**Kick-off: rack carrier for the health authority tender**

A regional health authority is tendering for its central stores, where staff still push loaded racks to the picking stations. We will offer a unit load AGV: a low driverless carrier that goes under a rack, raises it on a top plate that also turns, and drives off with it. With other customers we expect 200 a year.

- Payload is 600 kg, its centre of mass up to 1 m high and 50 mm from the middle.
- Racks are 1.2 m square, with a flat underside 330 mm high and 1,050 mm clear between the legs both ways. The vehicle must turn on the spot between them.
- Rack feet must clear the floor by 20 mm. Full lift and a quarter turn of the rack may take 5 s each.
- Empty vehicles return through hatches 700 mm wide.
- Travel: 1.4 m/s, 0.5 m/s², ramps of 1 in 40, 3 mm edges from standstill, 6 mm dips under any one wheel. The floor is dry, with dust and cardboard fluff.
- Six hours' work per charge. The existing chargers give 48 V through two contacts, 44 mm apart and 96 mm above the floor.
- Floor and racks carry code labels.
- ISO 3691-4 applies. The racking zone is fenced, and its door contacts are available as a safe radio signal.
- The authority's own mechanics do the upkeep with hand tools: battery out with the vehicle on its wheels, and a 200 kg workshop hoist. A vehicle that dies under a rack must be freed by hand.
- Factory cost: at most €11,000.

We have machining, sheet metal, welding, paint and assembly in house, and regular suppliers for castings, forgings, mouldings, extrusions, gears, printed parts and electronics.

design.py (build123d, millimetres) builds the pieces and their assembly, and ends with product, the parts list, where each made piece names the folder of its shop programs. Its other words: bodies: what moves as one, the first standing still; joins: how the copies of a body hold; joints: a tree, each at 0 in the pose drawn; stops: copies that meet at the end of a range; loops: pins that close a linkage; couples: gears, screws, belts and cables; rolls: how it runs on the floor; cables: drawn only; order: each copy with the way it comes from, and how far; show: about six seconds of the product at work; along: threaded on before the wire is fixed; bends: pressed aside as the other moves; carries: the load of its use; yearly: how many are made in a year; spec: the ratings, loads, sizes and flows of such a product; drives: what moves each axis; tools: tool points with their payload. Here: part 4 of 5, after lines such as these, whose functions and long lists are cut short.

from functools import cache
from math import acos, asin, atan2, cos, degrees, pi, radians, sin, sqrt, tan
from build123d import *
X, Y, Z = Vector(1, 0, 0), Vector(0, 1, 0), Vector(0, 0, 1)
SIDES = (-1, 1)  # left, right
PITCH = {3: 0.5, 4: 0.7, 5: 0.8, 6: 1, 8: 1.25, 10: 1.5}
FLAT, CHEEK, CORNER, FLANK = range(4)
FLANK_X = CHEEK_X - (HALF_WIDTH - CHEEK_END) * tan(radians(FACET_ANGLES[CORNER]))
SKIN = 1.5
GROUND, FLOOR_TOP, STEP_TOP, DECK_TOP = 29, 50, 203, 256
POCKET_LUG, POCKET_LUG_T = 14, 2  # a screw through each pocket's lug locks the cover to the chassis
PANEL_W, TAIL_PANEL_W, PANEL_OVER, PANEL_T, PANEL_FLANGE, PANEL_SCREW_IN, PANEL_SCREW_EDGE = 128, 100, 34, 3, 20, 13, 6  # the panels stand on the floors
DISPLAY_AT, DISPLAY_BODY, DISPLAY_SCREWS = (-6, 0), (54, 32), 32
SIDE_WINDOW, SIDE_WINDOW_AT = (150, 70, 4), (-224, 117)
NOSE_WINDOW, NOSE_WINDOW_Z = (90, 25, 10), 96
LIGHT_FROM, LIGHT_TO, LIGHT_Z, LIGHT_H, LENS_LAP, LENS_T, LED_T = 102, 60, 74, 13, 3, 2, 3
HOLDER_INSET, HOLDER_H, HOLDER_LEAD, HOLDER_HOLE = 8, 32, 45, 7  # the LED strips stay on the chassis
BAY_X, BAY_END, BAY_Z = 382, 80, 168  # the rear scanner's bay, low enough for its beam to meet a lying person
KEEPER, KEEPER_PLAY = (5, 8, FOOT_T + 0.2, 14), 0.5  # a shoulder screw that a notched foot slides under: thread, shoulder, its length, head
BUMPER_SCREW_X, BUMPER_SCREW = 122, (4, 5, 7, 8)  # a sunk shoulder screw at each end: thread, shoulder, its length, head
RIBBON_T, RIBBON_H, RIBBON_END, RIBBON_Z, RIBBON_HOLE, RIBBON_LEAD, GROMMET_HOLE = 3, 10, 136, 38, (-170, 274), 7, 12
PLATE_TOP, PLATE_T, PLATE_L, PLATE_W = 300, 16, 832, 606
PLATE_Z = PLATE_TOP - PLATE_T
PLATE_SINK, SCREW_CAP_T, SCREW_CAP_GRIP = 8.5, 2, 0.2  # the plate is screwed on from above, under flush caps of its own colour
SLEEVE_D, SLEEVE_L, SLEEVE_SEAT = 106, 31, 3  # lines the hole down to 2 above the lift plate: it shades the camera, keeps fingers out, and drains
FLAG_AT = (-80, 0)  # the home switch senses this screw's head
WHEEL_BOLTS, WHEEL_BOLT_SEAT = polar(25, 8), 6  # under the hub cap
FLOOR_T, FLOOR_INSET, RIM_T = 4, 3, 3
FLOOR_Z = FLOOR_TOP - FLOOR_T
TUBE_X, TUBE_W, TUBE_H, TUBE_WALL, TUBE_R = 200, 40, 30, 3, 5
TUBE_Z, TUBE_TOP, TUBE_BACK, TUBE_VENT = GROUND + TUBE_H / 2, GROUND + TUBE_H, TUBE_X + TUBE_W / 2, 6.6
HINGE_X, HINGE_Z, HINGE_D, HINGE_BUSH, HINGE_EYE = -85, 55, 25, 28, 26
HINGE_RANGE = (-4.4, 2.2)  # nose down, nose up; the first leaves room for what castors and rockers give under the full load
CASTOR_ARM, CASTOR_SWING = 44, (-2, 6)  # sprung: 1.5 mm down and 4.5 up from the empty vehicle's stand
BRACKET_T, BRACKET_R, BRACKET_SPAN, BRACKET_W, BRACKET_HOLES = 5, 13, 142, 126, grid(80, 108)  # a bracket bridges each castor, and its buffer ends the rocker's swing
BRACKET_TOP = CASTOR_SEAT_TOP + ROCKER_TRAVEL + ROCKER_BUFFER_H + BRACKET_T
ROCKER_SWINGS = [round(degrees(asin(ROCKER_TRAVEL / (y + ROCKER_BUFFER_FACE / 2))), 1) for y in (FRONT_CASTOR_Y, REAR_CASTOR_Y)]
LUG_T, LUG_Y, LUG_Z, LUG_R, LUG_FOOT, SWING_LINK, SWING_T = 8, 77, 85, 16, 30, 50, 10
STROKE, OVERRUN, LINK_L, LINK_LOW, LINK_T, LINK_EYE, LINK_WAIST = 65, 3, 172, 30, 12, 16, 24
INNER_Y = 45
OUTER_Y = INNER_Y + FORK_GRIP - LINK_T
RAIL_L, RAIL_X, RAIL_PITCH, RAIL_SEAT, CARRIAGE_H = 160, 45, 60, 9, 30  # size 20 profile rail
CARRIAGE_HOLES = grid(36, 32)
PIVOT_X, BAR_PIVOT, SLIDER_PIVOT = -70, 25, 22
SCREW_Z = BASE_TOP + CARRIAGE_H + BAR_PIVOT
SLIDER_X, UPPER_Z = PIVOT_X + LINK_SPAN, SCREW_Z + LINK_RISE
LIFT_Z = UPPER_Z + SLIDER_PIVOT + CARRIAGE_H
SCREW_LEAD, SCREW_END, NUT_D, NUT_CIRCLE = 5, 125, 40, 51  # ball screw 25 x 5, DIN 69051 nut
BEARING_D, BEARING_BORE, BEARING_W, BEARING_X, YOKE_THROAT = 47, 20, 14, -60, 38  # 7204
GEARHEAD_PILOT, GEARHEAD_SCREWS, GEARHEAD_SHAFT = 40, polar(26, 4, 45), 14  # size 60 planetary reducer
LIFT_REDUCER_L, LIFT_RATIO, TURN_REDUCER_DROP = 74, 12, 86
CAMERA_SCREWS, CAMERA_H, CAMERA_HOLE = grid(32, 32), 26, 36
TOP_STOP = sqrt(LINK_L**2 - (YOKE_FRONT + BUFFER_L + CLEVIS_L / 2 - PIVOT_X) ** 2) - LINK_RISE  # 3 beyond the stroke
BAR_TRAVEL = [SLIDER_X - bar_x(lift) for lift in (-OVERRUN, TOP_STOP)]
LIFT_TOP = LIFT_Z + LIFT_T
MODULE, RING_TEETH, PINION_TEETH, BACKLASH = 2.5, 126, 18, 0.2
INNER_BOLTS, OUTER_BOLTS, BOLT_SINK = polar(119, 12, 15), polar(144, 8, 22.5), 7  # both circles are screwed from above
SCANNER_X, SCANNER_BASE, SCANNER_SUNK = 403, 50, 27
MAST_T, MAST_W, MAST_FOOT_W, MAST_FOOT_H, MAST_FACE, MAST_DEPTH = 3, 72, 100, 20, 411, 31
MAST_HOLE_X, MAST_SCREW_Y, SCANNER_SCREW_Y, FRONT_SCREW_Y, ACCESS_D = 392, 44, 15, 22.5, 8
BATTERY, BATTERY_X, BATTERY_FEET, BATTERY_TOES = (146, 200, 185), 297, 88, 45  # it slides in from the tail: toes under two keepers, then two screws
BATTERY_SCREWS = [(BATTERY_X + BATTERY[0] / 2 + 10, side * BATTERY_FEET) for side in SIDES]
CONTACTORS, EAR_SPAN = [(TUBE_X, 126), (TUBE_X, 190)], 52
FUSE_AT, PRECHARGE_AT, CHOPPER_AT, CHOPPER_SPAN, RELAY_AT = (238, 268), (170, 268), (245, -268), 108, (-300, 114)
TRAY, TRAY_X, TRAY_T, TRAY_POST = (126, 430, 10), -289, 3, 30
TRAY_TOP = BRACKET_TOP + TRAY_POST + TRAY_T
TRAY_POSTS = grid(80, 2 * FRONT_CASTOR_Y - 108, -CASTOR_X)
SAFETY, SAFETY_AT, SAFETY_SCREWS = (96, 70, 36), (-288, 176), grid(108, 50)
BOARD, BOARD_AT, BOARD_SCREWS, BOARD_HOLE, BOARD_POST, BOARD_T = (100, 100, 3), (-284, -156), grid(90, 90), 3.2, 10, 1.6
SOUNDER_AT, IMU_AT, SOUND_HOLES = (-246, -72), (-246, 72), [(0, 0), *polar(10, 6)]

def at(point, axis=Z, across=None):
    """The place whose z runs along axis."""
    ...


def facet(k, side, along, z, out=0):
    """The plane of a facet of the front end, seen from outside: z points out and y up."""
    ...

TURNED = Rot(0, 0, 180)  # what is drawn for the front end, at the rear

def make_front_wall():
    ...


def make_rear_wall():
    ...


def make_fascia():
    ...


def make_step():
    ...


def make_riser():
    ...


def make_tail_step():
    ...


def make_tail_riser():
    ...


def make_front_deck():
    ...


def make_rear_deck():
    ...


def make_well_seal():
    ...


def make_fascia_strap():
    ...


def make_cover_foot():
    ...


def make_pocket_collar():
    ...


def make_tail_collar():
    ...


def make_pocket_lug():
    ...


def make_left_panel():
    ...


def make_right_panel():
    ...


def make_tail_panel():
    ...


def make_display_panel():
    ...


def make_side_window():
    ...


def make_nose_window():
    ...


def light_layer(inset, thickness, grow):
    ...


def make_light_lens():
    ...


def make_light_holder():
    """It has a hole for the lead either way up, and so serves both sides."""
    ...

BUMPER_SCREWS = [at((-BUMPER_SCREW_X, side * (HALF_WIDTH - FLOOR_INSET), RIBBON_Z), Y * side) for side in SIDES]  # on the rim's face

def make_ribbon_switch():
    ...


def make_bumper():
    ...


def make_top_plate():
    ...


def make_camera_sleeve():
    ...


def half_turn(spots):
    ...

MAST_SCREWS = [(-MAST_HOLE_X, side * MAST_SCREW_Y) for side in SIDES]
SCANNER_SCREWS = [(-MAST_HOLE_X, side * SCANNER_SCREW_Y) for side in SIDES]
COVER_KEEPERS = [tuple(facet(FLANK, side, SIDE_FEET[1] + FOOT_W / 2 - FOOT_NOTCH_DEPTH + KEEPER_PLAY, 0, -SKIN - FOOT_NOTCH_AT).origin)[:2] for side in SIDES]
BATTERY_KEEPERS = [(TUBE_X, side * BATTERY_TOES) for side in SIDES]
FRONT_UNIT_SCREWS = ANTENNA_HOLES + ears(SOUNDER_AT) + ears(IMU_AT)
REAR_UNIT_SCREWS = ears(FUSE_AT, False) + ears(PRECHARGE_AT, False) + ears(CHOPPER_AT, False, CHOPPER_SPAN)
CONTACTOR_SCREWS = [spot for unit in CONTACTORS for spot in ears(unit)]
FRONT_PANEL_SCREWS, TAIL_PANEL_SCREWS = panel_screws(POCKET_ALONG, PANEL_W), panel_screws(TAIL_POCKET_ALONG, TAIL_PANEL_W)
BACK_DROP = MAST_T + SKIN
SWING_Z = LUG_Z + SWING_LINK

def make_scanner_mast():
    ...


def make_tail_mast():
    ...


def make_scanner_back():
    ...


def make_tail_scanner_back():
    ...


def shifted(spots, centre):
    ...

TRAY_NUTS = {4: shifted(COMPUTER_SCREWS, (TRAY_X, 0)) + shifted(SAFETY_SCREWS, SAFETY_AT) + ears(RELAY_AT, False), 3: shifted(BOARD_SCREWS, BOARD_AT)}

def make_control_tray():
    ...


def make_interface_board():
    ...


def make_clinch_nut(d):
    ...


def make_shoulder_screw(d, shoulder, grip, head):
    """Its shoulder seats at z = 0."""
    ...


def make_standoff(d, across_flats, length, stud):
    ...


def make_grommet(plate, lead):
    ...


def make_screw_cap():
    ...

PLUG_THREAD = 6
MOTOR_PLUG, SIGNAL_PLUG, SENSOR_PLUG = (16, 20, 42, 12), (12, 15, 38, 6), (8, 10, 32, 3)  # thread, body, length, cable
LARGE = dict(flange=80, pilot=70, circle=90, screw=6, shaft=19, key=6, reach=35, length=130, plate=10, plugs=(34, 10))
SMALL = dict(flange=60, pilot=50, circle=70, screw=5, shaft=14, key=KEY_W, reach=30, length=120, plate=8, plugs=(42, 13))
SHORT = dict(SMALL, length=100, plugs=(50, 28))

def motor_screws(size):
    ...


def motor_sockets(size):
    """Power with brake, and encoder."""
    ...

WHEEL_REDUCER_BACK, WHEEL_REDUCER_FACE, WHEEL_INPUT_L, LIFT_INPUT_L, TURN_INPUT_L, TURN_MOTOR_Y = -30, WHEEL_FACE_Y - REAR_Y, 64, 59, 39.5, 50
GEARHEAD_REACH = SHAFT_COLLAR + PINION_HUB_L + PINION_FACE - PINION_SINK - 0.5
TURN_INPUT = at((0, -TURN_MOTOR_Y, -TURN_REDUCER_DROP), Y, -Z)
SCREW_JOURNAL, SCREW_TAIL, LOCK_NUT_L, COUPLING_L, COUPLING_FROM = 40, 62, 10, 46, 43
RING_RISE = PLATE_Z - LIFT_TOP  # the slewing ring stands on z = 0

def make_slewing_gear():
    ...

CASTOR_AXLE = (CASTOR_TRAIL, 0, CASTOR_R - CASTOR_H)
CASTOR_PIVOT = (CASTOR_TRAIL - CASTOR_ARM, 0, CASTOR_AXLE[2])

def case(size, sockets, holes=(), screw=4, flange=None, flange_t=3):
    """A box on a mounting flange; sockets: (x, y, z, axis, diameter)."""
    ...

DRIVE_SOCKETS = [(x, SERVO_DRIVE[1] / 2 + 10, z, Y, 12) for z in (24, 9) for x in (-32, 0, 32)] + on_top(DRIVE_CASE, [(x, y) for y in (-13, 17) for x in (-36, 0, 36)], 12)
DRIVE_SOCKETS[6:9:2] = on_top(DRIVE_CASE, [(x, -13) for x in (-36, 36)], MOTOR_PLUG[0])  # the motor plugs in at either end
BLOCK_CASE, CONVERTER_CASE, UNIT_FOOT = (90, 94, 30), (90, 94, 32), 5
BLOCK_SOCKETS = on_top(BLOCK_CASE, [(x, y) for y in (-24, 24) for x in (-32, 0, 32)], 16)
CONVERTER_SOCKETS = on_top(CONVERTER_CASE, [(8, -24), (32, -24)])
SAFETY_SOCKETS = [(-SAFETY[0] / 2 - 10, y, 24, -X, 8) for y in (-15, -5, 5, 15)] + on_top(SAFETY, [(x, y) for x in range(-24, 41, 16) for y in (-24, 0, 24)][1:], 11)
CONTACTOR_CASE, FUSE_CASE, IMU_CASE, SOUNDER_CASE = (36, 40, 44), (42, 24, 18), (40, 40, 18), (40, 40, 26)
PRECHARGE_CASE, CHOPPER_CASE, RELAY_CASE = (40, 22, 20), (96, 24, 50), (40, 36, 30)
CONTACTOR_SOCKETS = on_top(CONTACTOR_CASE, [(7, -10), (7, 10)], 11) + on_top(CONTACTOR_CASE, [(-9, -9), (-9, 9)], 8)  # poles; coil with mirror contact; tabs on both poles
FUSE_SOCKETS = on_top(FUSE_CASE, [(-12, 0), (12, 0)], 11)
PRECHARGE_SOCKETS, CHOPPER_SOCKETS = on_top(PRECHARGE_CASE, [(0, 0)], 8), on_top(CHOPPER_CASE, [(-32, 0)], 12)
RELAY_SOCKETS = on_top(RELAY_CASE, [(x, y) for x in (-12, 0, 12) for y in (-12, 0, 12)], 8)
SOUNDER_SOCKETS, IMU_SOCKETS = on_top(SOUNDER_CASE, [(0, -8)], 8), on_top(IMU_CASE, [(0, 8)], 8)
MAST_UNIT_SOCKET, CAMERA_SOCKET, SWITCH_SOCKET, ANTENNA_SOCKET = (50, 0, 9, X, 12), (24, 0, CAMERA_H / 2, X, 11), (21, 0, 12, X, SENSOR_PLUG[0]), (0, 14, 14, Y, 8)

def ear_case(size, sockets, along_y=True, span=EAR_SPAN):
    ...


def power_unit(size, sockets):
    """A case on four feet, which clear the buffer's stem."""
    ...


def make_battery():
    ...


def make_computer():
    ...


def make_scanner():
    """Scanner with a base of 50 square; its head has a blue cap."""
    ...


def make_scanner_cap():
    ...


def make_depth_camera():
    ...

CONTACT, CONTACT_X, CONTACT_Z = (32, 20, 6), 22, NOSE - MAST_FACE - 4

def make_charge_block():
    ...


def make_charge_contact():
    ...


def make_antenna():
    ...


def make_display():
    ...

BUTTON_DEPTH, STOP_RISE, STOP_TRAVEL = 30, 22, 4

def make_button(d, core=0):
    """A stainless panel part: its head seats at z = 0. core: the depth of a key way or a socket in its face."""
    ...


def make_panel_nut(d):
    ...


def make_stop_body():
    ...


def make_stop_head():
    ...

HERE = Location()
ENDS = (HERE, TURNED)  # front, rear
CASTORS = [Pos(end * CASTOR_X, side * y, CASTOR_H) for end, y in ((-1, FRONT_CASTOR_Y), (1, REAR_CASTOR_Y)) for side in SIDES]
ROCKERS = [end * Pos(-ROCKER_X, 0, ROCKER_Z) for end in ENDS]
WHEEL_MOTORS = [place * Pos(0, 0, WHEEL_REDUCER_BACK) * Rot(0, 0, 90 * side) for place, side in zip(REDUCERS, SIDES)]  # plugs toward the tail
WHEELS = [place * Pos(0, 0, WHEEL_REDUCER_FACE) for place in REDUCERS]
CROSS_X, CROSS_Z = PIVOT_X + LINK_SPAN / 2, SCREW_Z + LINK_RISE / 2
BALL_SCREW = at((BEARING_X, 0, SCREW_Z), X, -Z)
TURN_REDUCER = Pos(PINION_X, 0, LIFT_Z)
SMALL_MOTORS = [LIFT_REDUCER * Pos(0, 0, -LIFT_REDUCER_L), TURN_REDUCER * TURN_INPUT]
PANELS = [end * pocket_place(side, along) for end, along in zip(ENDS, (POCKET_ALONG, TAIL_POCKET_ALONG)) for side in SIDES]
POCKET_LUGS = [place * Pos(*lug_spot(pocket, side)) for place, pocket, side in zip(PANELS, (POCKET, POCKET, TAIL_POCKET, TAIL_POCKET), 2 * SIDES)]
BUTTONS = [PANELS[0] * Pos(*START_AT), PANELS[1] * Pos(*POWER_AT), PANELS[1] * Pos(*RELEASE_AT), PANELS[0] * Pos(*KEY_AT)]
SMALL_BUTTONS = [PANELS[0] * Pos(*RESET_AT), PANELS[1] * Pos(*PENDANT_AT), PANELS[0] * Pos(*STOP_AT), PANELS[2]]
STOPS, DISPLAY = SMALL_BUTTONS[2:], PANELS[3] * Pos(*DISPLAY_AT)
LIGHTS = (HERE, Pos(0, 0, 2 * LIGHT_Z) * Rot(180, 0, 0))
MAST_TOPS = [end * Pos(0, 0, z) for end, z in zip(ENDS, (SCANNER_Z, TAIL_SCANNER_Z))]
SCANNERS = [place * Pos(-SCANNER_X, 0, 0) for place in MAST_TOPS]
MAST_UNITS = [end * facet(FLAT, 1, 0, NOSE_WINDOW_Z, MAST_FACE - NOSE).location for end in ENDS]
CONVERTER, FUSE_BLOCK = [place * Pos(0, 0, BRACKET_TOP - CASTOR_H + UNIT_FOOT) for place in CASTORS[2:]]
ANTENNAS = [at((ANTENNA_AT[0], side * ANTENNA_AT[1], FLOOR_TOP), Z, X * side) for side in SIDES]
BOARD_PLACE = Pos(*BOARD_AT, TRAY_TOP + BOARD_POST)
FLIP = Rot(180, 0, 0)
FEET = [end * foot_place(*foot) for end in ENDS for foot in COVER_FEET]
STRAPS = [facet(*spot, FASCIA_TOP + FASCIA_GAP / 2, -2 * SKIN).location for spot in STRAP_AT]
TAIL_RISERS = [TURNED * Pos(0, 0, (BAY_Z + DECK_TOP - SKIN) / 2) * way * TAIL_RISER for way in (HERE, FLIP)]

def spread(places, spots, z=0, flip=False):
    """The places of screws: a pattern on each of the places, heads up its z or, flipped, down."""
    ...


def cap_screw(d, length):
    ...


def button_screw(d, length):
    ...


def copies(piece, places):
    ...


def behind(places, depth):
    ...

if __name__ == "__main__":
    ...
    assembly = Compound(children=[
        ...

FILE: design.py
        Pos(0, 0, LIFT_TOP) * make_slewing_gear(),  # Slewing ring gear-1
        *copies(cap_screw(6, 30), spread([HERE], INNER_BOLTS, PLATE_Z - 3 - BOLT_SINK)),  # Inner ring screw
        *copies(cap_screw(6, 20), spread([HERE], OUTER_BOLTS, PLATE_TOP - PLATE_SINK)),  # Plate screw
        *copies(make_screw_cap(), spread([HERE], OUTER_BOLTS, PLATE_TOP)),  # Screw cap
        at((*FLAG_AT, PLATE_Z), -Z) * cap_screw(6, 10),  # Home flag screw-1
        Pos(0, 0, PLATE_Z) * make_top_plate(),  # Top plate-1
        Pos(0, 0, PLATE_Z + SLEEVE_SEAT - SLEEVE_L) * make_camera_sleeve(),  # Camera sleeve-1

        Pos(BATTERY_X, 0, FLOOR_TOP) * make_battery(),  # Battery-1
        *copies(cap_screw(6, 12), spread([HERE], BATTERY_SCREWS, FLOOR_TOP + 4)),  # Battery screw
        *copies(make_clinch_nut(6), spread([HERE], BATTERY_SCREWS, FLOOR_Z, True)),  # Battery nut
        *copies(ear_case(CONTACTOR_CASE, CONTACTOR_SOCKETS), spread([HERE], CONTACTORS, TUBE_TOP)),  # Contactor
        Pos(*FUSE_AT, FLOOR_TOP) * ear_case(FUSE_CASE, FUSE_SOCKETS, False),  # Main fuse-1
        Pos(*PRECHARGE_AT, FLOOR_TOP) * ear_case(PRECHARGE_CASE, PRECHARGE_SOCKETS, False),  # Precharge resistor-1
        Pos(*CHOPPER_AT, FLOOR_TOP) * ear_case(CHOPPER_CASE, CHOPPER_SOCKETS, False, CHOPPER_SPAN),  # Brake chopper-1
        FUSE_BLOCK * power_unit(BLOCK_CASE, BLOCK_SOCKETS),  # Fuse block-1
        CONVERTER * power_unit(CONVERTER_CASE, CONVERTER_SOCKETS),  # Converter-1
        *copies(cap_screw(5, 16), spread([CONVERTER, FUSE_BLOCK], BRACKET_HOLES, 3)),  # Power unit screw
        Pos(*SOUNDER_AT, FLOOR_TOP) * ear_case(SOUNDER_CASE, SOUNDER_SOCKETS),  # Sounder-1
        Pos(*IMU_AT, FLOOR_TOP) * ear_case(IMU_CASE, IMU_SOCKETS),  # Inertial sensor-1
        *copies(make_antenna(), ANTENNAS),  # Antenna
        *copies(cap_screw(4, 8), spread([HERE], FRONT_UNIT_SCREWS + REAR_UNIT_SCREWS, FLOOR_TOP + 3) + spread([HERE], CONTACTOR_SCREWS, TUBE_TOP + 3)),  # Floor unit screw
        *copies(make_standoff(5, 8, TRAY_POST, 8), spread([HERE], TRAY_POSTS, BRACKET_TOP)),  # Tray standoff
        Pos(0, 0, TRAY_TOP - TRAY_T) * make_control_tray(),  # Control tray-1
        *copies(make_clinch_nut(4), spread([HERE], TRAY_NUTS[4], TRAY_TOP - TRAY_T, True)),  # Controller nut
        *copies(make_clinch_nut(3), spread([HERE], TRAY_NUTS[3], TRAY_TOP - TRAY_T, True)),  # Board nut
        *copies(button_screw(5, 10), spread([HERE], TRAY_POSTS, TRAY_TOP)),  # Tray screw
        Pos(TRAY_X, 0, TRAY_TOP) * make_computer(),  # Computer-1
        Pos(*SAFETY_AT, TRAY_TOP) * case(SAFETY, SAFETY_SOCKETS, SAFETY_SCREWS, flange=(SAFETY[0] + 22, SAFETY[1] - 6)),  # Safety controller-1
        Pos(*RELAY_AT, TRAY_TOP) * ear_case(RELAY_CASE, RELAY_SOCKETS, False),  # Brake relay-1
        *copies(cap_screw(4, 8), spread([HERE], TRAY_NUTS[4], TRAY_TOP + 3)),  # Controller screw
        *copies(make_standoff(3, 5.5, BOARD_POST, 6), spread([HERE], TRAY_NUTS[3], TRAY_TOP)),  # Board standoff
        BOARD_PLACE * make_interface_board(),  # Interface board-1
        *copies(button_screw(3, 6), spread([BOARD_PLACE], BOARD_SCREWS, BOARD_T)),  # Board screw
        HERE * make_scanner_mast(),  # Scanner mast-1
        TURNED * make_tail_mast(),  # Tail mast-1
        *copies(make_clinch_nut(5), spread(ENDS, MAST_SCREWS, FLOOR_Z, True)),  # Mast nut
        *copies(button_screw(5, 10), spread(ENDS, MAST_SCREWS, FLOOR_TOP + MAST_T)),  # Mast screw
        HERE * make_scanner_back(),  # Scanner back-1
        TURNED * make_tail_scanner_back(),  # Tail scanner back-1
        *copies(make_scanner(), SCANNERS),  # Safety scanner
        *copies(make_scanner_cap(), SCANNERS),  # Scanner cap
        *copies(cap_screw(3, 10), spread(MAST_TOPS, SCANNER_SCREWS, -BACK_DROP, True)),  # Scanner screw
        MAST_UNITS[0] * make_depth_camera(),  # Depth camera-1
        MAST_UNITS[1] * make_charge_block(),  # Charging block-1
        MAST_UNITS[1] * Pos(CONTACT_X, 0, CONTACT_Z) * make_charge_contact(),  # Plus contact-1
        MAST_UNITS[1] * Pos(-CONTACT_X, 0, CONTACT_Z) * make_charge_contact(),  # Minus contact-1
        *copies(cap_screw(4, 10), spread(MAST_UNITS, [(k * FRONT_SCREW_Y, 0) for k in SIDES], -MAST_T, True)),  # Mast unit screw

        HERE * make_front_wall(),  # Front wall-1
        Pos(0, 0, STEP_TOP - SKIN) * make_step(),  # Step-1
        Pos(0, 0, STEP_TOP) * make_riser(),  # Riser-1
        Pos(0, 0, DECK_TOP - SKIN) * make_front_deck(),  # Front deck-1
        HERE * make_fascia(),  # Fascia-1
        *copies(make_fascia_strap(), STRAPS),  # Fascia strap
        TURNED * make_rear_wall(),  # Rear wall-1
        TURNED * Pos(0, 0, DECK_TOP - SKIN) * make_rear_deck(),  # Rear deck-1
        TURNED * Pos(0, 0, BAY_Z - SKIN) * make_tail_step(),  # Tail step-1
        *copies(make_tail_riser(), TAIL_RISERS),  # Tail riser
        *copies(make_cover_foot(), FEET),  # Cover foot
        *copies(make_shoulder_screw(*KEEPER), spread(ENDS, COVER_KEEPERS, FLOOR_TOP) + spread([HERE], BATTERY_KEEPERS, TUBE_TOP)),  # Keeper screw
        *copies(make_well_seal(), behind(ENDS, -DECK_TOP)),  # Well seal
        *copies(make_side_window(), [facet(FLANK, side, FLANK_X + SIDE_WINDOW_AT[0], SIDE_WINDOW_AT[1]).location for side in SIDES]),  # Side window
        facet(FLAT, 1, 0, NOSE_WINDOW_Z).location * make_nose_window(),  # Nose window-1
        *copies(make_light_lens(), LIGHTS),  # Light lens
        *copies(make_light_holder(), [Pos(0, 0, FLOOR_TOP + HOLDER_H / 2) * way for way in (HERE, FLIP)]),  # Light holder
        *copies(light_layer(HOLDER_INSET - LED_T, LED_T, -1.5), LIGHTS),  # LED strip
        *copies(make_pocket_collar(), PANELS[:2]),  # Pocket collar
        *copies(make_tail_collar(), PANELS[2:]),  # Tail collar
        *copies(make_pocket_lug(), POCKET_LUGS),  # Pocket lug
        *copies(button_screw(4, 8), behind(POCKET_LUGS, -POCKET_LUG_T)),  # Cover screw
        *copies(make_clinch_nut(4), spread(POCKET_LUGS, [(0, 0)], -PANEL_T, True)),  # Cover nut
        *copies(cap_screw(4, 8), spread([HERE], FRONT_PANEL_SCREWS + half_turn(TAIL_PANEL_SCREWS), FLOOR_TOP + PANEL_T)),  # Panel screw
        PANELS[0] * make_left_panel(),  # Left panel-1
        PANELS[1] * make_right_panel(),  # Right panel-1
        PANELS[2] * make_tail_panel(),  # Tail panel-1
        PANELS[3] * make_display_panel(),  # Display panel-1

        *copies(make_button(22), [BUTTONS[0], BUTTONS[2]]),  # Push button
        BUTTONS[1] * make_button(22),  # Power switch-1
        BUTTONS[3] * make_button(22, 4),  # Key switch-1
        SMALL_BUTTONS[0] * make_button(16),  # Reset button-1
        SMALL_BUTTONS[1] * make_button(16, 3),  # Pendant socket-1
        *copies(make_stop_body(), STOPS),  # Emergency stop body
        *copies(make_stop_head(), STOPS),  # Emergency stop head
        *copies(make_panel_nut(22), behind(BUTTONS, PANEL_T)),  # Large panel nut
        *copies(make_panel_nut(16), behind(SMALL_BUTTONS, PANEL_T)),  # Small panel nut
        DISPLAY * make_display(),  # Display-1
        *copies(button_screw(3, 8), spread([DISPLAY], [(k * DISPLAY_SCREWS, 0) for k in SIDES], -PANEL_T, True)),  # Display screw
        *copies(make_grommet(FLOOR_T, 6), spread(ENDS, [RIBBON_HOLE], FLOOR_Z)),  # Grommet
        *copies(make_ribbon_switch(), ENDS),  # Ribbon switch
        *copies(make_bumper(), ENDS),  # Bumper
        *copies(make_shoulder_screw(*BUMPER_SCREW), [end * place for end in ENDS for place in BUMPER_SCREWS]),  # Bumper screw
    ])


ORANGE, GREY, FRAME_BLACK = "#ffa526 paint", "#7c8083 paint", "#2a2b2d paint"
S235, S355, DC01, AL = "mild steel S235", "structural steel S355", "steel DC01", "aluminium 6061-T6"
CASE_STEEL, SHAFT_STEEL = "case-hardening steel 16MnCr5", "hardened shaft steel"
MADE = {
    "Front floor": (S235, FRAME_BLACK), "Rear floor": (S235, FRAME_BLACK), "Rim": (S235, FRAME_BLACK), "Front tube": (S355, FRAME_BLACK), "Rear tube": (S355, FRAME_BLACK),
    "Drive side plate": (S355, FRAME_BLACK), "Trailing side plate": (S355, FRAME_BLACK), "Castor bracket": (S355, FRAME_BLACK), "Frame lug": (S355, FRAME_BLACK),
    "Hinge pin": (CASE_STEEL, "ground steel"), "Link pin": (CASE_STEEL, "ground steel"), "Foot pin": (CASE_STEEL, "ground steel"),
    "Centre shaft": (SHAFT_STEEL, "ground steel"), "Clevis pin": (SHAFT_STEEL, "ground steel"), "Slider pin": (SHAFT_STEEL, "ground steel"),
    "Cable duct": (DC01, "zinc steel"), "Scanner mast": (S235, "zinc steel"), "Control tray": ("aluminium 5052-H32", "aluminium"), "Interface board": ("FR4", "green"),
    "Wheel core": ("cast iron", "#55585a paint"), "Tread": ("TPU", "#55585a rubber"), "Hub cap": (S235, "#686b6c paint"), "Wheel disc": (S235, "#686b6c paint"),
    "Lift base": (S355, "blackened steel"), "Side beam": (S355, "blackened steel"), "Front ear": (S355, "blackened steel"), "Swing link": (S355, "zinc steel"), "Scissor link": (S355, "zinc steel"),
    "Link spacer": ("acetal (POM)", "white plastic"), "Cross bar": (AL, "aluminium"), "Yoke": (AL, "aluminium"), "Slider clevis": (AL, "aluminium"), "Pivot clevis": (AL, "aluminium"),
    "Bearing clamp ring": (AL, "aluminium"), "Motor bell": (AL, "aluminium"), "Post foot": (AL, "aluminium"), "Guide post": (SHAFT_STEEL, "ground steel"), "Guide housing": (AL, "aluminium"),
    "Lift pad": ("rubber NBR", "black rubber"), "Lift plate": (AL, "black anodised aluminium"), "Skirt": (DC01, FRAME_BLACK), "Pinion": (CASE_STEEL, "blackened steel"), "Top plate": (AL, GREY),
    "Front wall": (DC01, ORANGE), "Step": (DC01, ORANGE), "Riser": (DC01, ORANGE), "Front deck": (DC01, ORANGE), "Fascia": (DC01, ORANGE), "Rear wall": (DC01, ORANGE), "Rear deck": (DC01, ORANGE),
    "Cover foot": (S235, ORANGE), "Pocket collar": (S235, ORANGE), "Left panel": (DC01, FRAME_BLACK), "Right panel": (DC01, FRAME_BLACK), "Tail panel": (DC01, FRAME_BLACK),
    "Side window": ("PC", "#5d5d5f plastic"), "Nose window": ("PC", "#77727a plastic"), "Light lens": ("resin", "#2eecc2 plastic"), "Bumper": ("rubber CR", "#434446 rubber"),
    "Floor rib": (S355, FRAME_BLACK), "Tail step": (DC01, ORANGE), "Tail riser": (DC01, ORANGE), "Tail collar": (S235, ORANGE), "Pocket lug": (DC01, ORANGE), "Fascia strap": (DC01, ORANGE),
    "Display panel": (DC01, FRAME_BLACK), "Scanner back": (DC01, ORANGE), "Light holder": (DC01, FRAME_BLACK), "Camera sleeve": (AL, "black anodised aluminium"),
    "Tail mast": (S235, "zinc steel"), "Tail scanner back": (DC01, ORANGE), "Undertray": ("aluminium 5052-H32", "aluminium"),
    "Castor shim": ("galvanised steel DX51D", "zinc steel"), "Upper cable stay": (DC01, "zinc steel"), "Lower cable stay": (DC01, "zinc steel"),
    "Front rocker": (S355, FRAME_BLACK), "Rear rocker": (S355, FRAME_BLACK), "Castor seat": (S355, FRAME_BLACK), "Rocker block": (S355, "zinc steel"), "Rocker pin": (SHAFT_STEEL, "ground steel"),
}
STANDARD = {
    "Castor screw": "ISO7380 M8x16", "Rocker block screw": "ISO4762 M4x16", "Hinge buffer screw": "ISO4762 M8x20", "Duct screw": "ISO7380 M4x8", "Reducer screw": "ISO4762 M8x20", "Wheel motor screw": "ISO4762 M6x20",
    "Wheel screw": "ISO4762 M6x16", "Servo drive screw": "ISO4762 M4x12", "Pin set screw": "ISO4026 M6x16", "Rail screw": "ISO4762 M5x20",
    "Cross bar screw": "ISO4762 M5x40", "Yoke dowel": "ISO2338 6x16", "Yoke screw": "ISO7380 M8x25", "Ball nut screw": "ISO4762 M6x20", "Bell screw": "ISO4762 M6x20",
    "Gearhead screw": "ISO4762 M5x16", "Motor screw": "ISO4762 M5x16", "Guide screw": "ISO4762 M5x20", "Camera screw": "ISO7380 M3x20", "Switch screw": "ISO4762 M3x30",
    "Slider screw": "ISO4762 M5x20", "Pivot screw": "ISO4762 M5x55", "Skirt screw": "ISO7380 M4x8", "Pinion screw": "ISO7380 M5x10", "Inner ring screw": "ISO4762 M6x30", "Undertray screw": "ISO7380 M5x10",
    "Plate screw": "ISO4762 M6x20", "Home flag screw": "ISO4762 M6x10", "Battery screw": "ISO4762 M6x12", "Power unit screw": "ISO4762 M5x16", "Floor unit screw": "ISO4762 M4x8",
    "Tray screw": "ISO7380 M5x10", "Controller screw": "ISO4762 M4x8", "Board screw": "ISO7380 M3x6", "Scanner screw": "ISO4762 M3x10", "Mast unit screw": "ISO4762 M4x10",
    "Stay screw": "ISO7380 M4x10", "Clevis dowel": "ISO2338 6x16", "Mast screw": "ISO7380 M5x10", "Panel screw": "ISO4762 M4x8", "Display screw": "ISO7380 M3x8", "Post screw": "ISO4762 M8x50",
    "Battery nut": "CLINCH M6", "Cover nut": "CLINCH M4", "Mast nut": "CLINCH M5", "Controller nut": "CLINCH M4", "Board nut": "CLINCH M3",
}
LOCKED = [name for name, size in STANDARD.items() if size.startswith(("ISO4762", "ISO7380", "ISO4026"))]


def threads(d, spots, start, end, place=HERE, male=False, pitch=None):
    ends = [[list((place * Pos(x, y, z)).position) for z in (start, end)] for x, y in spots]
    return [{"male": male, "d": d, "pitch": pitch or PITCH[d], "from": a, "to": b} for a, b in ends]


def bought(name, material, finish, grams, tapped_holes=(), **more):
    return {"bought": name, "material": material, "finish": finish, "grams": grams, **({"threads": tapped_holes} if tapped_holes else {}), **more}


def socket_threads(listed):
    return [thread for *spot, axis, d in listed for thread in threads(d, AXIS, 0, -PLUG_THREAD, at(spot, axis), male=True, pitch=1)]


def plug(name, size, grams):
    return bought(name, "PA6", "black plastic", grams, threads(size[0], AXIS, 0, -PLUG_THREAD, pitch=1))


AXIS = [(0, 0)]
CASTOR = "sprung twin-wheel swivel castor 65 x 22 polyurethane, top plate 88 x 88, 250 kg, travel 1.5 mm at 0.2 kN, 4 mm at 1.1 kN, 6 mm at 2.5 kN"
WHEEL_MOTOR = "servo motor 80 flange, 48 V 750 W, 2.4 N m, 3000 rpm, with 2.4 N m brake and sin/cos safety encoder"
LIFT_MOTOR = "servo motor 60 flange, 48 V 400 W, 1.27 N m, 3000 rpm, with 1.5 N m brake and absolute encoder"
TURN_MOTOR = "servo motor 60 flange, 48 V 200 W, 0.64 N m, 3000 rpm, with 0.64 N m brake and absolute encoder"
WHEEL_REDUCER = "planetary wheel reducer size 90, 20:1, two stages, rear pilot 110, sealed flange output, 6 kN radial"
LIFT_REDUCER_NAME = "planetary reducer size 60, 12:1, two stages, keyed 14 mm shaft"
TURN_REDUCER_NAME = "right-angle planetary reducer size 60, 50:1, 40 N m, keyed 14 mm shaft in taper roller bearings, 1.7 kN radial"
BALL_SCREW_NAME = "ball screw and nut 25 x 5, thread 185 long, 16.9 kN dynamic, with wipers and lubrication unit"
RAIL_NAME = "profile rail and carriage 20, standard, 160 long, 17.8 kN, with end seals and lubrication units"
BEARING_NAME = "angular contact ball bearing 7204 B 2RS, 20 x 47 x 14"
SLEWING_RING = "four-point slewing ring bearing 216 x 320 x 28, sealed, 126 hardened outer teeth of module 2.5"
SCANNER_NAME = "laser scanner 50 x 50 x 70, 270 degrees, with switched stop fields, 24 V 4 W, Ethernet"  # no type of this size is known to be certified for protecting people
CHARGE_NAME = "charging contact block, two poles, 60 V 30 A"
STOP_NAME = "emergency stop button 16 mm, 28 mm head, twist release, 2 NC"
LINED = "mild steel strip with sintered bronze and PTFE lining"
PANEL_THREAD = {d: threads(d, AXIS, 0, -10, male=True, pitch=1) for d in (16, 22)}
MAST_THREADS = threads(4, [(k * FRONT_SCREW_Y, 0) for k in SIDES], 0, 8)
BOUGHT = {
    "Castor plate": bought(CASTOR, "zinc steel", "zinc steel", 380),
    "Castor fork": bought(CASTOR, "zinc steel", "zinc steel", 340),
    "Castor arm": bought(CASTOR, "zinc steel", "zinc steel", 130),
    "Castor spring": bought(CASTOR, "polyurethane rubber", "#c8a13a rubber", 8),
    "Castor wheel": bought(CASTOR, "polyurethane", "#8a3b22 plastic", 390),
    "Hinge bush": bought("wrapped composite bush 25 x 28 x 8", LINED, "tin-plated steel", 7),
    "Guide bush": bought("wrapped composite bush 25 x 28 x 25", LINED, "tin-plated steel", 23),
    "Chassis bush": bought("wrapped composite bush 16 x 18 x 12", LINED, "tin-plated steel", 5),
    "Swing bush": bought("wrapped composite bush 16 x 18 x 10", LINED, "tin-plated steel", 4),
    "Link bush": bought("wrapped composite bush 16 x 18 x 12", LINED, "tin-plated steel", 5),
    "Centre bush": bought("wrapped composite bush 20 x 23 x 12", LINED, "tin-plated steel", 9),
    "Rocker bush": bought("wrapped composite flanged bush 12 x 14 x 12, flange 20 x 1", LINED, "tin-plated steel", 5),
    "Hinge shim": bought("pack of DIN 988 shim rings 25 x 35 x 3", "spring steel", "bright steel", 11),
    "Bearing shim": bought("shim ring DIN 988 37 x 47 x 0.5", "spring steel", "bright steel", 2.6),
    "Grommet": bought("rubber grommet, bore 6, for a 12 hole in 4 plate", "rubber", "black rubber", 1),
    "Lead grommet": bought("slit rubber grommet, bore 3, for a 12 hole in 13 plate", "rubber", "black rubber", 2),
    "Screw cap": bought("flush push-in cap 11.2 for an 11 counterbore, grey", "LDPE", "#7c8083 plastic", 0.2),
    "Camera window": bought("clear glass window 30 x 4, anti-reflection coated on both faces", "glass", "clear", 7),
    "Motor plug": plug("keyed circular power plug M16 x 1, 4 poles of 25 A and a brake pair, with knurled hand nut", MOTOR_PLUG, 22),
    "Signal plug": plug("keyed circular plug M12 x 1, with knurled hand nut", SIGNAL_PLUG, 11),
    "Sensor plug": plug("keyed circular plug M8 x 1, 3 poles, with knurled hand nut", SENSOR_PLUG, 4),
    "Large socket cap": plug("dust cap M16 x 1 for a free socket", MOTOR_PLUG, 1.5),
    "Small socket cap": plug("dust cap M12 x 1 for a free socket", SIGNAL_PLUG, 0.8),
    "Hinge circlip": bought("shaft circlip DIN 471 25 x 1.2, groove 23.9 x 1.3", "spring steel", "blackened spring steel", 1.9, flexible=True),
    "Pin circlip": bought("shaft circlip DIN 471 16 x 1, groove 15.2 x 1.1", "spring steel", "blackened spring steel", 0.8, flexible=True),
    "Rocker circlip": bought("shaft circlip DIN 471 12 x 1, groove 11.5 x 1.1", "spring steel", "blackened spring steel", 0.5, flexible=True),
    "Centre circlip": bought("shaft circlip DIN 471 20 x 1.2, groove 19 x 1.3", "spring steel", "blackened spring steel", 1.3, flexible=True),
    "Hinge buffer": bought("rubber buffer bush 8 x 20 x 12 on a steel sleeve", "rubber", "black rubber", 8),
    "Rocker buffer": bought("push-in polyurethane buffer 22 x 5, 90 Shore A, for an 8 hole in 5 plate", "polyurethane rubber", "black rubber", 2.4),
    "Well seal": bought("self-adhesive lip seal 29 x 1.5, EPDM with flocked lip, cut to length", "rubber EPDM", "black rubber", 36),
    "Lift buffer": bought("steel stop 20 x 26 with a 3 mm polyurethane face, stud M6 x 8", "steel", "zinc steel", 60, threads(6, AXIS, 0, -8, male=True)),
    "Wheel reducer": bought(WHEEL_REDUCER, "steel", "grey steel", 2600, threads(6, motor_screws(LARGE), WHEEL_REDUCER_BACK, WHEEL_REDUCER_BACK + 14)),
    "Wheel reducer input": bought(WHEEL_REDUCER, "steel", "bright steel", 170),
    "Wheel reducer output": bought(WHEEL_REDUCER, "steel", "bright steel", 680, threads(6, WHEEL_BOLTS, WHEEL_REDUCER_FACE, WHEEL_REDUCER_FACE - 13)),
    "Wheel motor": bought(WHEEL_MOTOR, "aluminium", "black paint", 2150, socket_threads(motor_sockets(LARGE))),
    "Wheel motor rotor": bought(WHEEL_MOTOR, "steel", "bright steel", 750),
    "Lift motor": bought(LIFT_MOTOR, "aluminium", "black paint", 1150, socket_threads(motor_sockets(SMALL))),
    "Lift motor rotor": bought(LIFT_MOTOR, "steel", "bright steel", 350),
    "Turntable motor": bought(TURN_MOTOR, "aluminium", "black paint", 900, socket_threads(motor_sockets(SHORT))),
    "Turntable motor rotor": bought(TURN_MOTOR, "steel", "bright steel", 240),
    "Lift reducer": bought(LIFT_REDUCER_NAME, "steel", "grey steel", 830, threads(5, GEARHEAD_SCREWS, 0, -10) + threads(5, motor_screws(SMALL), -LIFT_REDUCER_L, 14 - LIFT_REDUCER_L)),
    "Lift reducer input": bought(LIFT_REDUCER_NAME, "steel", "bright steel", 110),
    "Lift reducer output": bought(LIFT_REDUCER_NAME, "steel", "bright steel", 160),
    "Turntable reducer": bought(TURN_REDUCER_NAME, "steel", "grey steel", 1500, threads(5, GEARHEAD_SCREWS, 0, -10) + threads(5, motor_screws(SMALL), 0, 14, TURN_INPUT)),
    "Turntable reducer input": bought(TURN_REDUCER_NAME, "steel", "bright steel", 110),
    "Turntable reducer output": bought(TURN_REDUCER_NAME, "steel", "bright steel", 340, threads(5, AXIS, GEARHEAD_REACH, GEARHEAD_REACH - 12)),
    "Ball screw": bought(BALL_SCREW_NAME, "bearing steel", "bright steel", 780, threads(20, AXIS, -SCREW_JOURNAL, 1 - 2 * BEARING_W, male=True, pitch=1)
                         + threads(25, AXIS, 0, SCREW_END - BEARING_X, male=True, pitch=SCREW_LEAD)),
    "Ball nut": bought(BALL_SCREW_NAME, "bearing steel", "grey steel", 368, threads(25, AXIS, -41, 10, pitch=SCREW_LEAD)),
    "Bearing outer ring": bought(BEARING_NAME, "bearing steel", "ground steel", 55),
    "Bearing inner ring": bought(BEARING_NAME, "bearing steel", "ground steel", 55),
    "Lock nut": bought("bearing lock nut M20 x 1, 32 x 10, with locking screw", "steel", "blackened steel", 35, threads(20, AXIS, 0, -LOCK_NUT_L, pitch=1)),
    "Coupling": bought("clamp coupling 40 x 46, bores 14 with keyways, 25 N m", "aluminium", "aluminium", 130),
    "Rail": bought(RAIL_NAME, "bearing steel", "ground steel", 355),
    "Carriage": bought(RAIL_NAME, "bearing steel", "ground steel", 300, threads(5, CARRIAGE_HOLES, CARRIAGE_H, CARRIAGE_H - 6.5)),
    "Slewing ring inner": bought(SLEWING_RING, "hardened steel 42CrMo4", "blackened steel", 3300),
    "Slewing ring gear": bought(SLEWING_RING, "hardened steel 42CrMo4", "blackened steel", 4200, threads(6, OUTER_BOLTS, RING_RISE, RING_RISE - 15)),
    "Pinion washer": bought("large washer 5.3 x 18 x 1.2", "steel", "zinc steel", 2.2),
    "Servo drive": bought("servo drive 48 V, 25 A rated, 60 A peak, CAN, safe stop 1, safe torque off, safe brake output with a release input, short-circuit braking when off, encoder repeater", "aluminium", "#2f6f9a paint", 380, socket_threads(DRIVE_SOCKETS[6:])),
    "Battery": bought("LiFePO4 battery 48 V 23 Ah, steel case, with protection board (BMS), thermistor, plug-in terminals, fused auxiliary outlet and fused charging port with blocking diode, 100 A peak", "steel", "#33507a paint", 11000),
    "Contactor": bought("contactor 48 V 100 A, coil 24 V, with mirror contact", "PA6", "black plastic", 150),
    "Main fuse": bought("fuse holder with 58 V 80 A fuse", "PA6", "#b3261e plastic", 45),
    "Precharge resistor": bought("wirewound resistor 22 ohm 50 W in an aluminium case", "aluminium", "aluminium", 40),
    "Brake chopper": bought("brake chopper for 48 V with its resistor, on at 57 V, 100 W, 1.6 kW peak", "aluminium", "aluminium", 240),
    "Brake relay": bought("two-channel safety relay module 24 V 6 A, force-guided contacts, enabling input, two pairs of outputs, two supply inputs joined by diodes", "PA6", "grey plastic", 70),
    "Fuse block": bought("fuse block 58 V 100 A, four two-pole outlets of 30 A", "PA6", "black plastic", 260),
    "Converter": bought("DC-DC converter 48 V to 24 V 10 A, fused", "aluminium", "aluminium", 420),
    "Computer": bought("fanless navigation computer 24 V 25 W, with Ethernet switch, CAN and Wi-Fi radio", "aluminium", "dark grey paint", 950),
    "Safety controller": bought("two-channel safety controller 24 V 6 W, with speed, standstill and direction monitor for two sin/cos encoders, and safe communication over Ethernet", "PC", "#e8c21a plastic", 290),
    "Safety scanner": bought(SCANNER_NAME, "PC", "black plastic", 125, threads(3, shifted(SCANNER_SCREWS, (SCANNER_X, 0)), 0, 7)),
    "Scanner cap": bought(SCANNER_NAME, "PC", "#0a1cf0 plastic", 5),
    "Depth camera": bought("stereo depth camera 90 x 25 x 24, USB 5 V 3 W", "aluminium", "dark grey paint", 72, MAST_THREADS),
    "Code camera": bought("code reading camera with ring light, wide lens for 40 to 150 mm, Ethernet powered, 3 W", "aluminium", "black paint", 95, threads(3, CAMERA_SCREWS, 0, CAMERA_H)),
    "Inertial sensor": bought("inertial sensor (IMU), USB 5 V", "aluminium", "#b3261e paint", 55),
    "Sounder": bought("sounder 24 V 1 W", "ABS", "black plastic", 40),
    "Antenna": bought("Wi-Fi antenna 2.4 and 5 GHz, screw mount", "ABS", "black plastic", 45),
    "Limit switch": bought("inductive proximity switch 24 V, side sensing, 4 mm on all metals, slotted holes", "PBT", "#d9a21b plastic", 20, socket_threads([SWITCH_SOCKET])),
    "Home switch": bought("inductive proximity switch 24 V, top sensing, 4 mm, counterbored slots", "PBT", "#d9a21b plastic", 20, socket_threads([SWITCH_SOCKET])),
    "Charging block": bought(CHARGE_NAME, "PA6", "black plastic", 120, MAST_THREADS),
    "Plus contact": bought(CHARGE_NAME, "copper", "copper", 34),
    "Minus contact": bought(CHARGE_NAME, "copper", "copper", 34),
    "Tray standoff": bought("brass pillar M5 x 30, tapped, with 8 mm stud", "brass", "brass", 14, threads(5, AXIS, 0, -8, male=True) + threads(5, AXIS, TRAY_POST, TRAY_POST - 11)),
    "Board standoff": bought("brass pillar M3 x 10, tapped, with 6 mm stud", "brass", "brass", 2.2, threads(3, AXIS, 0, -6, male=True) + threads(3, AXIS, BOARD_POST, BOARD_POST - 7)),
    "Keeper screw": bought("low-head shoulder screw 8 x 3.2, M5 x 5, head 14, with nylon patch", "steel", "zinc steel", 4.7, threads(5, AXIS, 0, -5, male=True)),
    "Bumper screw": bought("low-head shoulder screw 5 x 7, M4 x 4, head 8, with nylon patch", "steel", "blackened steel", 2.3, threads(4, AXIS, 0, -4, male=True)),
    "Push button": bought("stainless push button 22 mm, momentary, 2 NO, flat face, 30 deep, 24 V 5 A", "stainless steel 304", "#dcdcdc stainless steel", 34, PANEL_THREAD[22]),
    "Power switch": bought("stainless push button 22 mm, latching, flat face, 30 deep, 60 V 2 A", "stainless steel 304", "#dcdcdc stainless steel", 34, PANEL_THREAD[22]),
    "Key switch": bought("panel key switch 22 mm, 4 positions, two channels", "stainless steel 304", "#dcdcdc stainless steel", 40, PANEL_THREAD[22]),
    "Reset button": bought("stainless push button 16 mm, momentary, flat face, 30 deep, 24 V 3 A", "stainless steel 304", "#dcdcdc stainless steel", 16, PANEL_THREAD[16]),
    "Pendant socket": bought("circular panel socket 16 mm, 8 poles", "brass", "nickel", 14, PANEL_THREAD[16]),
    "Emergency stop body": bought(STOP_NAME, "PA6", "black plastic", 10, PANEL_THREAD[16]),
    "Emergency stop head": bought(STOP_NAME, "PA6", "#d80618 plastic", 6),
    "Large panel nut": bought("slotted round panel nut M22 x 1", "brass", "nickel", 5, threads(22, AXIS, 0, -3.5, pitch=1)),
    "Small panel nut": bought("slotted round panel nut M16 x 1", "brass", "nickel", 3, threads(16, AXIS, 0, -3.5, pitch=1)),
    "Display": bought("status display 2.2 inch, panel mount, 24 V 1 W, RS-485", "ABS", "black plastic", 45, threads(3, [(k * DISPLAY_SCREWS, 0) for k in SIDES], 0, 5.5)),
    "LED strip": bought("LED strip potted in polyurethane 10 x 3, 24 V 1 W, cut to length", "TPU", "white", 5),
    "Ribbon switch": bought("ribbon switch 10 x 3 for safety edges, 8k2 end resistor, cut to length", "TPE", "black rubber", 55),
}


def n(piece, *numbers):
    """Copies of a piece, by numbers and ranges."""
    return [f"{piece}-{k}" for some in numbers for k in (some if isinstance(some, range) else [some])]


def upto(first, last):
    return range(first, last + 1)


def one(*pieces, k=1):
    return [f"{piece}-{k}" for piece in pieces]


def both(*pieces):
    return [name for piece in pieces for name in n(piece, 1, 2)]


def share(piece, each, k):
    """The kth group of so many copies."""
    return n(piece, upto(each * (k - 1) + 1, each * k))


LEFT_RIGHT = ((1, "left", -1), (2, "right", 1))
FRONT_REAR = ((1, "front"), (2, "rear"))
CASTOR_NAMES = ("front left", "front right", "rear left", "rear right")
BODIES = {
    "rear half": one("Rear floor"),
    "front half": one("Front floor", "Front tube", "Rim", "Floor rib", "Front wall", "Step", "Riser", "Front deck", "Fascia", "Well seal", "Nose window", "Left panel", "Right panel", "Power switch", "Key switch")
    + one("Reset button", "Pendant socket", "Emergency stop body", "Grommet", "Ribbon switch", "Bumper", "Scanner mast", "Scanner back", "Safety scanner", "Scanner cap", "Depth camera", "Sounder")
    + one("Inertial sensor", "Control tray", "Computer", "Safety controller", "Brake relay", "Interface board", "Rocker pin")
    + both("Trailing side plate", "Hinge bush", "Castor bracket", "Rocker buffer", "Rocker block", "Rocker circlip", "Servo drive", "Antenna", "Mast nut", "Mast screw", "Scanner screw", "Mast unit screw", "Keeper screw")
    + both("Side window", "Light lens", "Light holder", "LED strip", "Pocket collar", "Pocket lug", "Cover screw", "Cover nut", "Push button", "Bumper screw")
    + [name for piece in ("Frame lug", "Rocker block screw", "Servo drive screw", "Tray standoff", "Tray screw", "Board nut", "Board standoff", "Board screw", "Panel screw", "Large panel nut") for name in share(piece, 4, 1)]
    + share("Floor unit screw", 8, 1) + share("Controller nut", 10, 1) + share("Controller screw", 10, 1) + share("Fascia strap", 5, 1)
    + share("Cover foot", 6, 1) + n("Small panel nut", 1, 2, 3) + n("Link pin", 3, 4) + n("Pin circlip", 3, 4) + both("Motor plug", "Large socket cap") + share("Signal plug", 5, 1) + share("Small socket cap", 3, 1),
    "lift base": one("Lift base", "Yoke", "Bearing shim", "Bearing clamp ring", "Motor bell", "Lift reducer", "Lift motor", "Code camera", "Lower cable stay") + share("Front ear", 4, 1)
    + both("Side beam", "Chassis bush", "Foot pin", "Pin set screw", "Rail", "Yoke dowel", "Lift buffer", "Bearing outer ring", "Limit switch", "Stay screw") + n("Link pin", 5, 6) + n("Pin circlip", 5, 6)
    + share("Rail screw", 6, 1) + share("Yoke screw", 4, 1) + share("Bell screw", 4, 1) + share("Gearhead screw", 4, 1) + share("Motor screw", 4, 1) + share("Post foot", 4, 1) + share("Guide post", 4, 1)
    + share("Post screw", 4, 1) + share("Lift pad", 4, 1) + share("Guide screw", 16, 1) + share("Camera screw", 4, 1) + share("Switch screw", 4, 1)
    + one("Undertray") + share("Undertray screw", 4, 1) + n("Motor plug", 7) + n("Signal plug", 10) + both("Sensor plug"),
    "cross bar": one("Cross bar", "Ball nut") + n("Carriage", 1, 2) + share("Cross bar screw", 8, 1) + share("Ball nut screw", 4, 1) + n("Foot pin", 3, 4) + n("Pin set screw", 3, 4),
    "lift screw": one("Ball screw", "Lock nut", "Coupling", "Lift reducer output") + n("Bearing inner ring", 1, 2),
    "lift rotor": one("Lift motor rotor", "Lift reducer input"),
    "lift frame": one("Lift plate", "Skirt", "Turntable reducer", "Turntable motor", "Slewing ring inner", "Home switch", "Clevis pin", "Upper cable stay") + share("Guide housing", 4, 1) + share("Guide bush", 8, 1) + share("Guide screw", 16, 2)
    + n("Rail", 3, 4) + share("Rail screw", 6, 2) + n("Pivot clevis", 1, 2) + share("Pivot screw", 8, 1) + share("Clevis dowel", 4, 1) + n("Pin circlip", 7, 8) + n("Stay screw", 3, 4) + share("Skirt screw", 8, 1)
    + share("Gearhead screw", 4, 2) + share("Motor screw", 4, 2) + share("Inner ring screw", 12, 1) + n("Code camera", 2) + share("Camera screw", 4, 2) + n("Switch screw", 5, 6)
    + one("Camera window", "Lead grommet") + n("Motor plug", 8) + n("Signal plug", 11) + n("Sensor plug", 3),
    "plate": one("Top plate", "Camera sleeve", "Slewing ring gear", "Home flag screw") + share("Plate screw", 8, 1) + share("Screw cap", 8, 1),
    "pinion": one("Pinion", "Pinion washer", "Pinion screw", "Turntable reducer output"),
    "turntable rotor": one("Turntable motor rotor", "Turntable reducer input"),
    "front stop button": n("Emergency stop head", 1),
    "rear stop button": n("Emergency stop head", 2),
}
for k, hand, side in LEFT_RIGHT:
    BODIES[f"{hand} wheel"] = one("Wheel core", "Tread", "Hub cap", "Wheel disc", "Wheel reducer output", k=k) + share("Wheel screw", 8, k) + share("Disc screw", 6, k)
    BODIES[f"{hand} rotor"] = one("Wheel motor rotor", "Wheel reducer input", k=k)
    BODIES[f"{hand} swing link"] = n("Swing link", k) + share("Swing bush", 2, k)
    BODIES[f"{hand} outer link"] = one("Scissor link", "Centre bush", "Link spacer", k=k) + share("Link bush", 2, k)
    BODIES[f"{hand} inner link"] = one("Scissor link", "Centre bush", k=k + 2) + share("Link bush", 2, k + 2)
    BODIES[f"{hand} slider"] = n("Slider clevis", k) + n("Carriage", k + 2) + share("Slider screw", 4, k)
BODIES["left outer link"] += one("Centre shaft") + both("Centre circlip")
BODIES["left slider"] += one("Slider pin") + n("Pin circlip", 9, 10)
for k, end in FRONT_REAR:
    BODIES[f"{end} rocker"] = one(f"{end.title()} rocker") + [name for piece in ("Castor seat", "Rocker bush", "Castor shim", "Castor plate") for name in share(piece, 2, k)] + share("Castor screw", 8, k)
for k, castor in enumerate(CASTOR_NAMES, 1):
    BODIES[f"{castor} castor fork"] = one("Castor fork", "Castor spring", k=k)
    BODIES[f"{castor} castor arm"], BODIES[f"{castor} castor wheel"] = n("Castor arm", k), n("Castor wheel", k)


def joined(how, first, others):
    return [[first, other, how] for other in others]


def paired(how, firsts, seconds):
    return [[a, b, how] for a, b in zip(firsts, seconds)]


# Frames and rockers are MAG welded, the ribs in stitches, with an unbroken run on the side away from the rocker's block; covers are TIG welded and dressed; windows, lenses and bumpers are bonded with polyurethane
# Bushes and clinch nuts have their interference as sold, and are drawn at their holes' sizes
JOINS = (
    joined("weld", "Front floor-1", one("Rim", "Front tube", "Floor rib") + both("Trailing side plate", "Castor bracket", "Light holder"))
    + joined("weld", "Rear floor-1", ["Rim-2", "Rear tube-1", "Floor rib-2"] + both("Drive side plate") + n("Castor bracket", 3, 4))
    + joined("weld", "Front tube-1", both("Trailing side plate") + share("Frame lug", 4, 1)) + joined("weld", "Rear tube-1", both("Drive side plate") + share("Frame lug", 4, 2))
    + paired("weld", both("Trailing side plate", "Drive side plate"), share("Castor bracket", 4, 1))
    + [join for how, piece in (("weld", "Castor seat"), ("press", "Rocker bush")) for k, end in FRONT_REAR for join in joined(how, f"{end.title()} rocker-1", share(piece, 2, k))]
    + paired("snap", share("Rocker buffer", 4, 1), share("Castor bracket", 4, 1))
    + joined("weld", "Lift base-1", both("Side beam")) + paired("weld", n("Side beam", 1, 1, 2, 2), share("Front ear", 4, 1))
    + joined("weld", "Front wall-1", one("Step", "Front deck") + share("Cover foot", 4, 1) + share("Fascia strap", 5, 1)) + joined("weld", "Riser-1", one("Step", "Front deck"))
    + joined("weld", "Fascia-1", n("Cover foot", 5, 6) + both("Pocket collar") + share("Fascia strap", 5, 1))
    + joined("weld", "Rear wall-1", one("Rear deck", "Tail step") + both("Tail collar") + share("Cover foot", 6, 2)) + paired("weld", both("Pocket collar", "Tail collar"), share("Pocket lug", 4, 1))
    + joined("weld", "Tail step-1", n("Tail riser", 1, 2)) + joined("weld", "Rear deck-1", n("Tail riser", 1, 2))
    + joined("glue", "Front wall-1", n("Side window", 1, 2)) + joined("glue", "Fascia-1", one("Nose window") + n("Light lens", 1, 2)) + paired("glue", both("Light holder"), both("LED strip"))
    + paired("glue", both("Rim", "Ribbon switch"), 2 * both("Bumper")) + paired("glue", one("Front deck", "Rear deck", "Top plate", "Lift plate"), both("Well seal") + one("Camera sleeve", "Camera window"))
    + paired("snap", both("Grommet") + one("Lead grommet"), one("Front floor", "Rear floor", "Lift plate")) + joined("press", "Top plate-1", share("Screw cap", 8, 1))
    + paired("glue", share("Castor spring", 4, 1), share("Castor fork", 4, 1)) + paired("overmould", n("Tread", 1, 2), n("Wheel core", 1, 2))
    + paired("press", n("Hinge bush", 1, 2), n("Trailing side plate", 1, 2)) + paired("press", both("Chassis bush") + share("Swing bush", 4, 1), both("Side beam") + n("Swing link", 1, 1, 2, 2))
    + [join for k in upto(1, 4) for join in joined("press", f"Scissor link-{k}", share("Link bush", 2, k) + n("Centre bush", k))]
    + paired("press", share("Guide bush", 8, 1), 2 * share("Guide housing", 4, 1))
    + paired("press", share("Cover nut", 4, 1), one("Left panel", "Right panel", "Tail panel", "Display panel")) + joined("press", "Front floor-1", both("Mast nut"))
    + joined("press", "Rear floor-1", both("Battery nut") + n("Mast nut", 3, 4)) + joined("press", "Control tray-1", share("Controller nut", 10, 1) + share("Board nut", 4, 1))
    + joined("press", "Lift base-1", both("Yoke dowel")) + joined("press", "Lift plate-1", share("Clevis dowel", 4, 1))
    + joined("press", "Ball screw-1", n("Bearing inner ring", 1, 2))  # light fits, m6 and k5 in nominal holes
    + joined("clamp", "Coupling-1", one("Ball screw", "Lift reducer output"))
)


def joint(name, kind, on, point, axis, limits=None, moves=None, **more):
    return {"name": name, "type": kind, "on": on, "moves": moves or name, "at": list(point), "axis": list(axis), **({"range": limits} if limits else {}), **more}


def axis_of(place):
    return place.z_axis.direction


JOINTS = [
    joint("chassis hinge", "hinge", "rear half", (HINGE_X, 0, HINGE_Z), Y, list(HINGE_RANGE), "front half", holds_by="load"),  # it swings freely, and the floor holds it through the six wheels
    joint("base pivot", "hinge", "rear half", (TUBE_X, 0, LUG_Z), Y, moves="lift base"),  # this hinge and those of the links rock only as far as their loops let them
    joint("lift", "slide", "lift base", (0, 0, LIFT_Z), Z, [-OVERRUN, TOP_STOP], "lift frame"),
    joint("cross bar", "slide", "lift base", (SLIDER_X, 0, SCREW_Z), -X, BAR_TRAVEL),
    joint("lift screw", "hinge", "lift base", BALL_SCREW.position, X),
    joint("lift rotor", "hinge", "lift base", SMALL_MOTORS[0].position, X),
    joint("turntable", "hinge", "lift frame", (0, 0, PLATE_Z), Z, moves="plate"),
    joint("pinion", "hinge", "lift frame", TURN_REDUCER.position, Z),
    joint("turntable rotor", "hinge", "lift frame", SMALL_MOTORS[1].position, Y),
    joint("front stop button", "slide", "front half", STOPS[0].position, -axis_of(STOPS[0]), [0, STOP_TRAVEL]),
    joint("rear stop button", "slide", "rear half", STOPS[1].position, -axis_of(STOPS[1]), [0, STOP_TRAVEL]),
]
LOOPS = [  # the centre shaft and the slider pin are counted with the left side
    {"between": ["left outer link", "right outer link"], "at": [CROSS_X, OUTER_Y, CROSS_Z], "axis": list(Y)},
    {"between": ["left slider", "right slider"], "at": [SLIDER_X, OUTER_Y, UPPER_Z], "axis": list(Y)},
]
COUPLES = [
    {"follows": "lift screw", "drive": "cross bar", "ratio": 360 / SCREW_LEAD, "between": ["Ball screw-1", "Ball nut-1"], "unit": True},
    {"follows": "lift rotor", "drive": "lift screw", "ratio": LIFT_RATIO, "between": ["Lift reducer input-1", "Lift reducer output-1"], "unit": True},
    {"follows": "pinion", "drive": "turntable", "ratio": -RING_TEETH / PINION_TEETH, "between": ["Pinion-1", "Slewing ring gear-1"]},
    {"follows": "turntable rotor", "drive": "pinion", "ratio": 50, "between": ["Turntable reducer input-1", "Turntable reducer output-1"], "unit": True},
]
for k, hand, side in LEFT_RIGHT:
    JOINTS += [
        joint(f"{hand} wheel", "hinge", "rear half", WHEELS[k - 1].position, -Y),
        joint(f"{hand} rotor", "hinge", "rear half", WHEEL_MOTORS[k - 1].position, -Y),
        joint(f"{hand} swing link", "hinge", "front half", (-TUBE_X, side * LUG_Y, LUG_Z), Y),
        joint(f"{hand} outer link", "hinge", "lift base", (PIVOT_X, side * OUTER_Y, SCREW_Z), -Y),
        joint(f"{hand} inner link", "hinge", "cross bar", (SLIDER_X, side * INNER_Y, SCREW_Z), Y),
        joint(f"{hand} slider", "slide", "lift frame", (SLIDER_X, side * OUTER_Y, UPPER_Z), -X, BAR_TRAVEL),
    ]
    LOOPS += [
        {"between": [f"{hand} swing link", "lift base"], "at": [-TUBE_X, side * LUG_Y, SWING_Z], "axis": list(Y)},
        {"between": ["left outer link", f"{hand} inner link"], "at": [CROSS_X, side * INNER_Y, CROSS_Z], "axis": list(Y)},
        {"between": [f"{hand} outer link", "left slider"], "at": [SLIDER_X, side * OUTER_Y, UPPER_Z], "axis": list(Y)},
        {"between": [f"{hand} inner link", "lift frame"], "at": [PIVOT_X, side * INNER_Y, UPPER_Z], "axis": list(Y)},
    ]
    COUPLES += [{"follows": f"{hand} rotor", "drive": f"{hand} wheel", "ratio": 20, "between": one("Wheel reducer input", "Wheel reducer output", k=k), "unit": True}]
for (k, end), place, swing in zip(FRONT_REAR, ROCKERS, ROCKER_SWINGS):
    JOINTS += [joint(f"{end} rocker", "hinge", f"{end} half", place.position, X, [-swing, swing], holds_by="load")]  # it swings freely, and the floor holds it through its two castors
for castor, place in zip(CASTOR_NAMES, CASTORS):
    JOINTS += [
        joint(f"{castor} castor fork", "hinge", castor.split()[0] + " rocker", place.position, Z),
        joint(f"{castor} castor arm", "hinge", f"{castor} castor fork", (place * Pos(*CASTOR_PIVOT)).position, -Y, list(CASTOR_SWING), holds_by="load"),  # the vehicle's weight holds it against its spring
        joint(f"{castor} castor wheel", "hinge", f"{castor} castor arm", (place * Pos(*CASTOR_AXLE)).position, -Y),
    ]


def put(names, way=None, travel=40):
    return {"put": names, **({"from": list(way), "travel": travel} if way else {})}


def along(names, *moves):
    return {"put": names, "path": [list(move) for move in moves]}


def group(name, steps, way, travel):
    return [{"group": name, "steps": steps}, put([f"@{name}"], way, travel)]


def each_side(names, travel=40, inward=False):
    """The first half of the copies from the left and the rest from the right; inward: from the middle."""
    half = len(names) // 2
    return [put(some, Y * (-side if inward else side), travel) for some, side in ((names[:half], -1), (names[half:], 1))]


def castor_rocker(k, piece):
    """It is built on the bench with its castors, and goes up through the floor's slot."""
    each_end = lambda part: [put([name], ROCKERS[k - 1].x_axis.direction * end, 30) for name, end in zip(share(part, 2, k), SIDES)]
    steps = [put(one(piece)), *each_side(share("Castor seat", 2, k)), *each_end("Rocker bush"), put(share("Castor shim", 2, k), -Z, 70)]
    for castor in (2 * k - 1, 2 * k):
        steps += [put(one("Castor plate", "Castor fork", "Castor arm", "Castor spring", "Castor wheel", k=castor), -Z, 70)]
    steps += [put(share("Castor screw", 8, k), -Z, 70), put(n("Rocker pin", k), X, 150), *each_end("Rocker block"), *each_end("Rocker circlip")]
    return group(piece.lower(), steps, -Z, 100) + [put(share("Rocker block screw", 4, k), -Z)]

def half_frame(k, floor_piece, tube, side_plate, rocker_piece, way, welded=(), nuts=()):
    steps = [put(one(floor_piece)), put(n("Rim", k), -Z), put(n("Floor rib", k), -Z), put(one(tube), -way), put(both(side_plate), Z, 60), put(share("Castor bracket", 2, k), Z, 80),
             put([*share("Frame lug", 4, k), *welded], Z), put([*share("Mast nut", 2, k), *nuts], -Z), put(share("Rocker buffer", 2, k), -Z, 90)]
    return steps + castor_rocker(k, rocker_piece)


def panel(k, piece, parts, nuts):
    out = axis_of(PANELS[k - 1])
    return group(piece.lower(), [put(one(piece)), put(n("Cover nut", k), -out), *[put(part, out, 50) for part in parts], put(nuts, -out)], Z, 130) + [put(share("Panel screw", 2, k), Z, 120)]
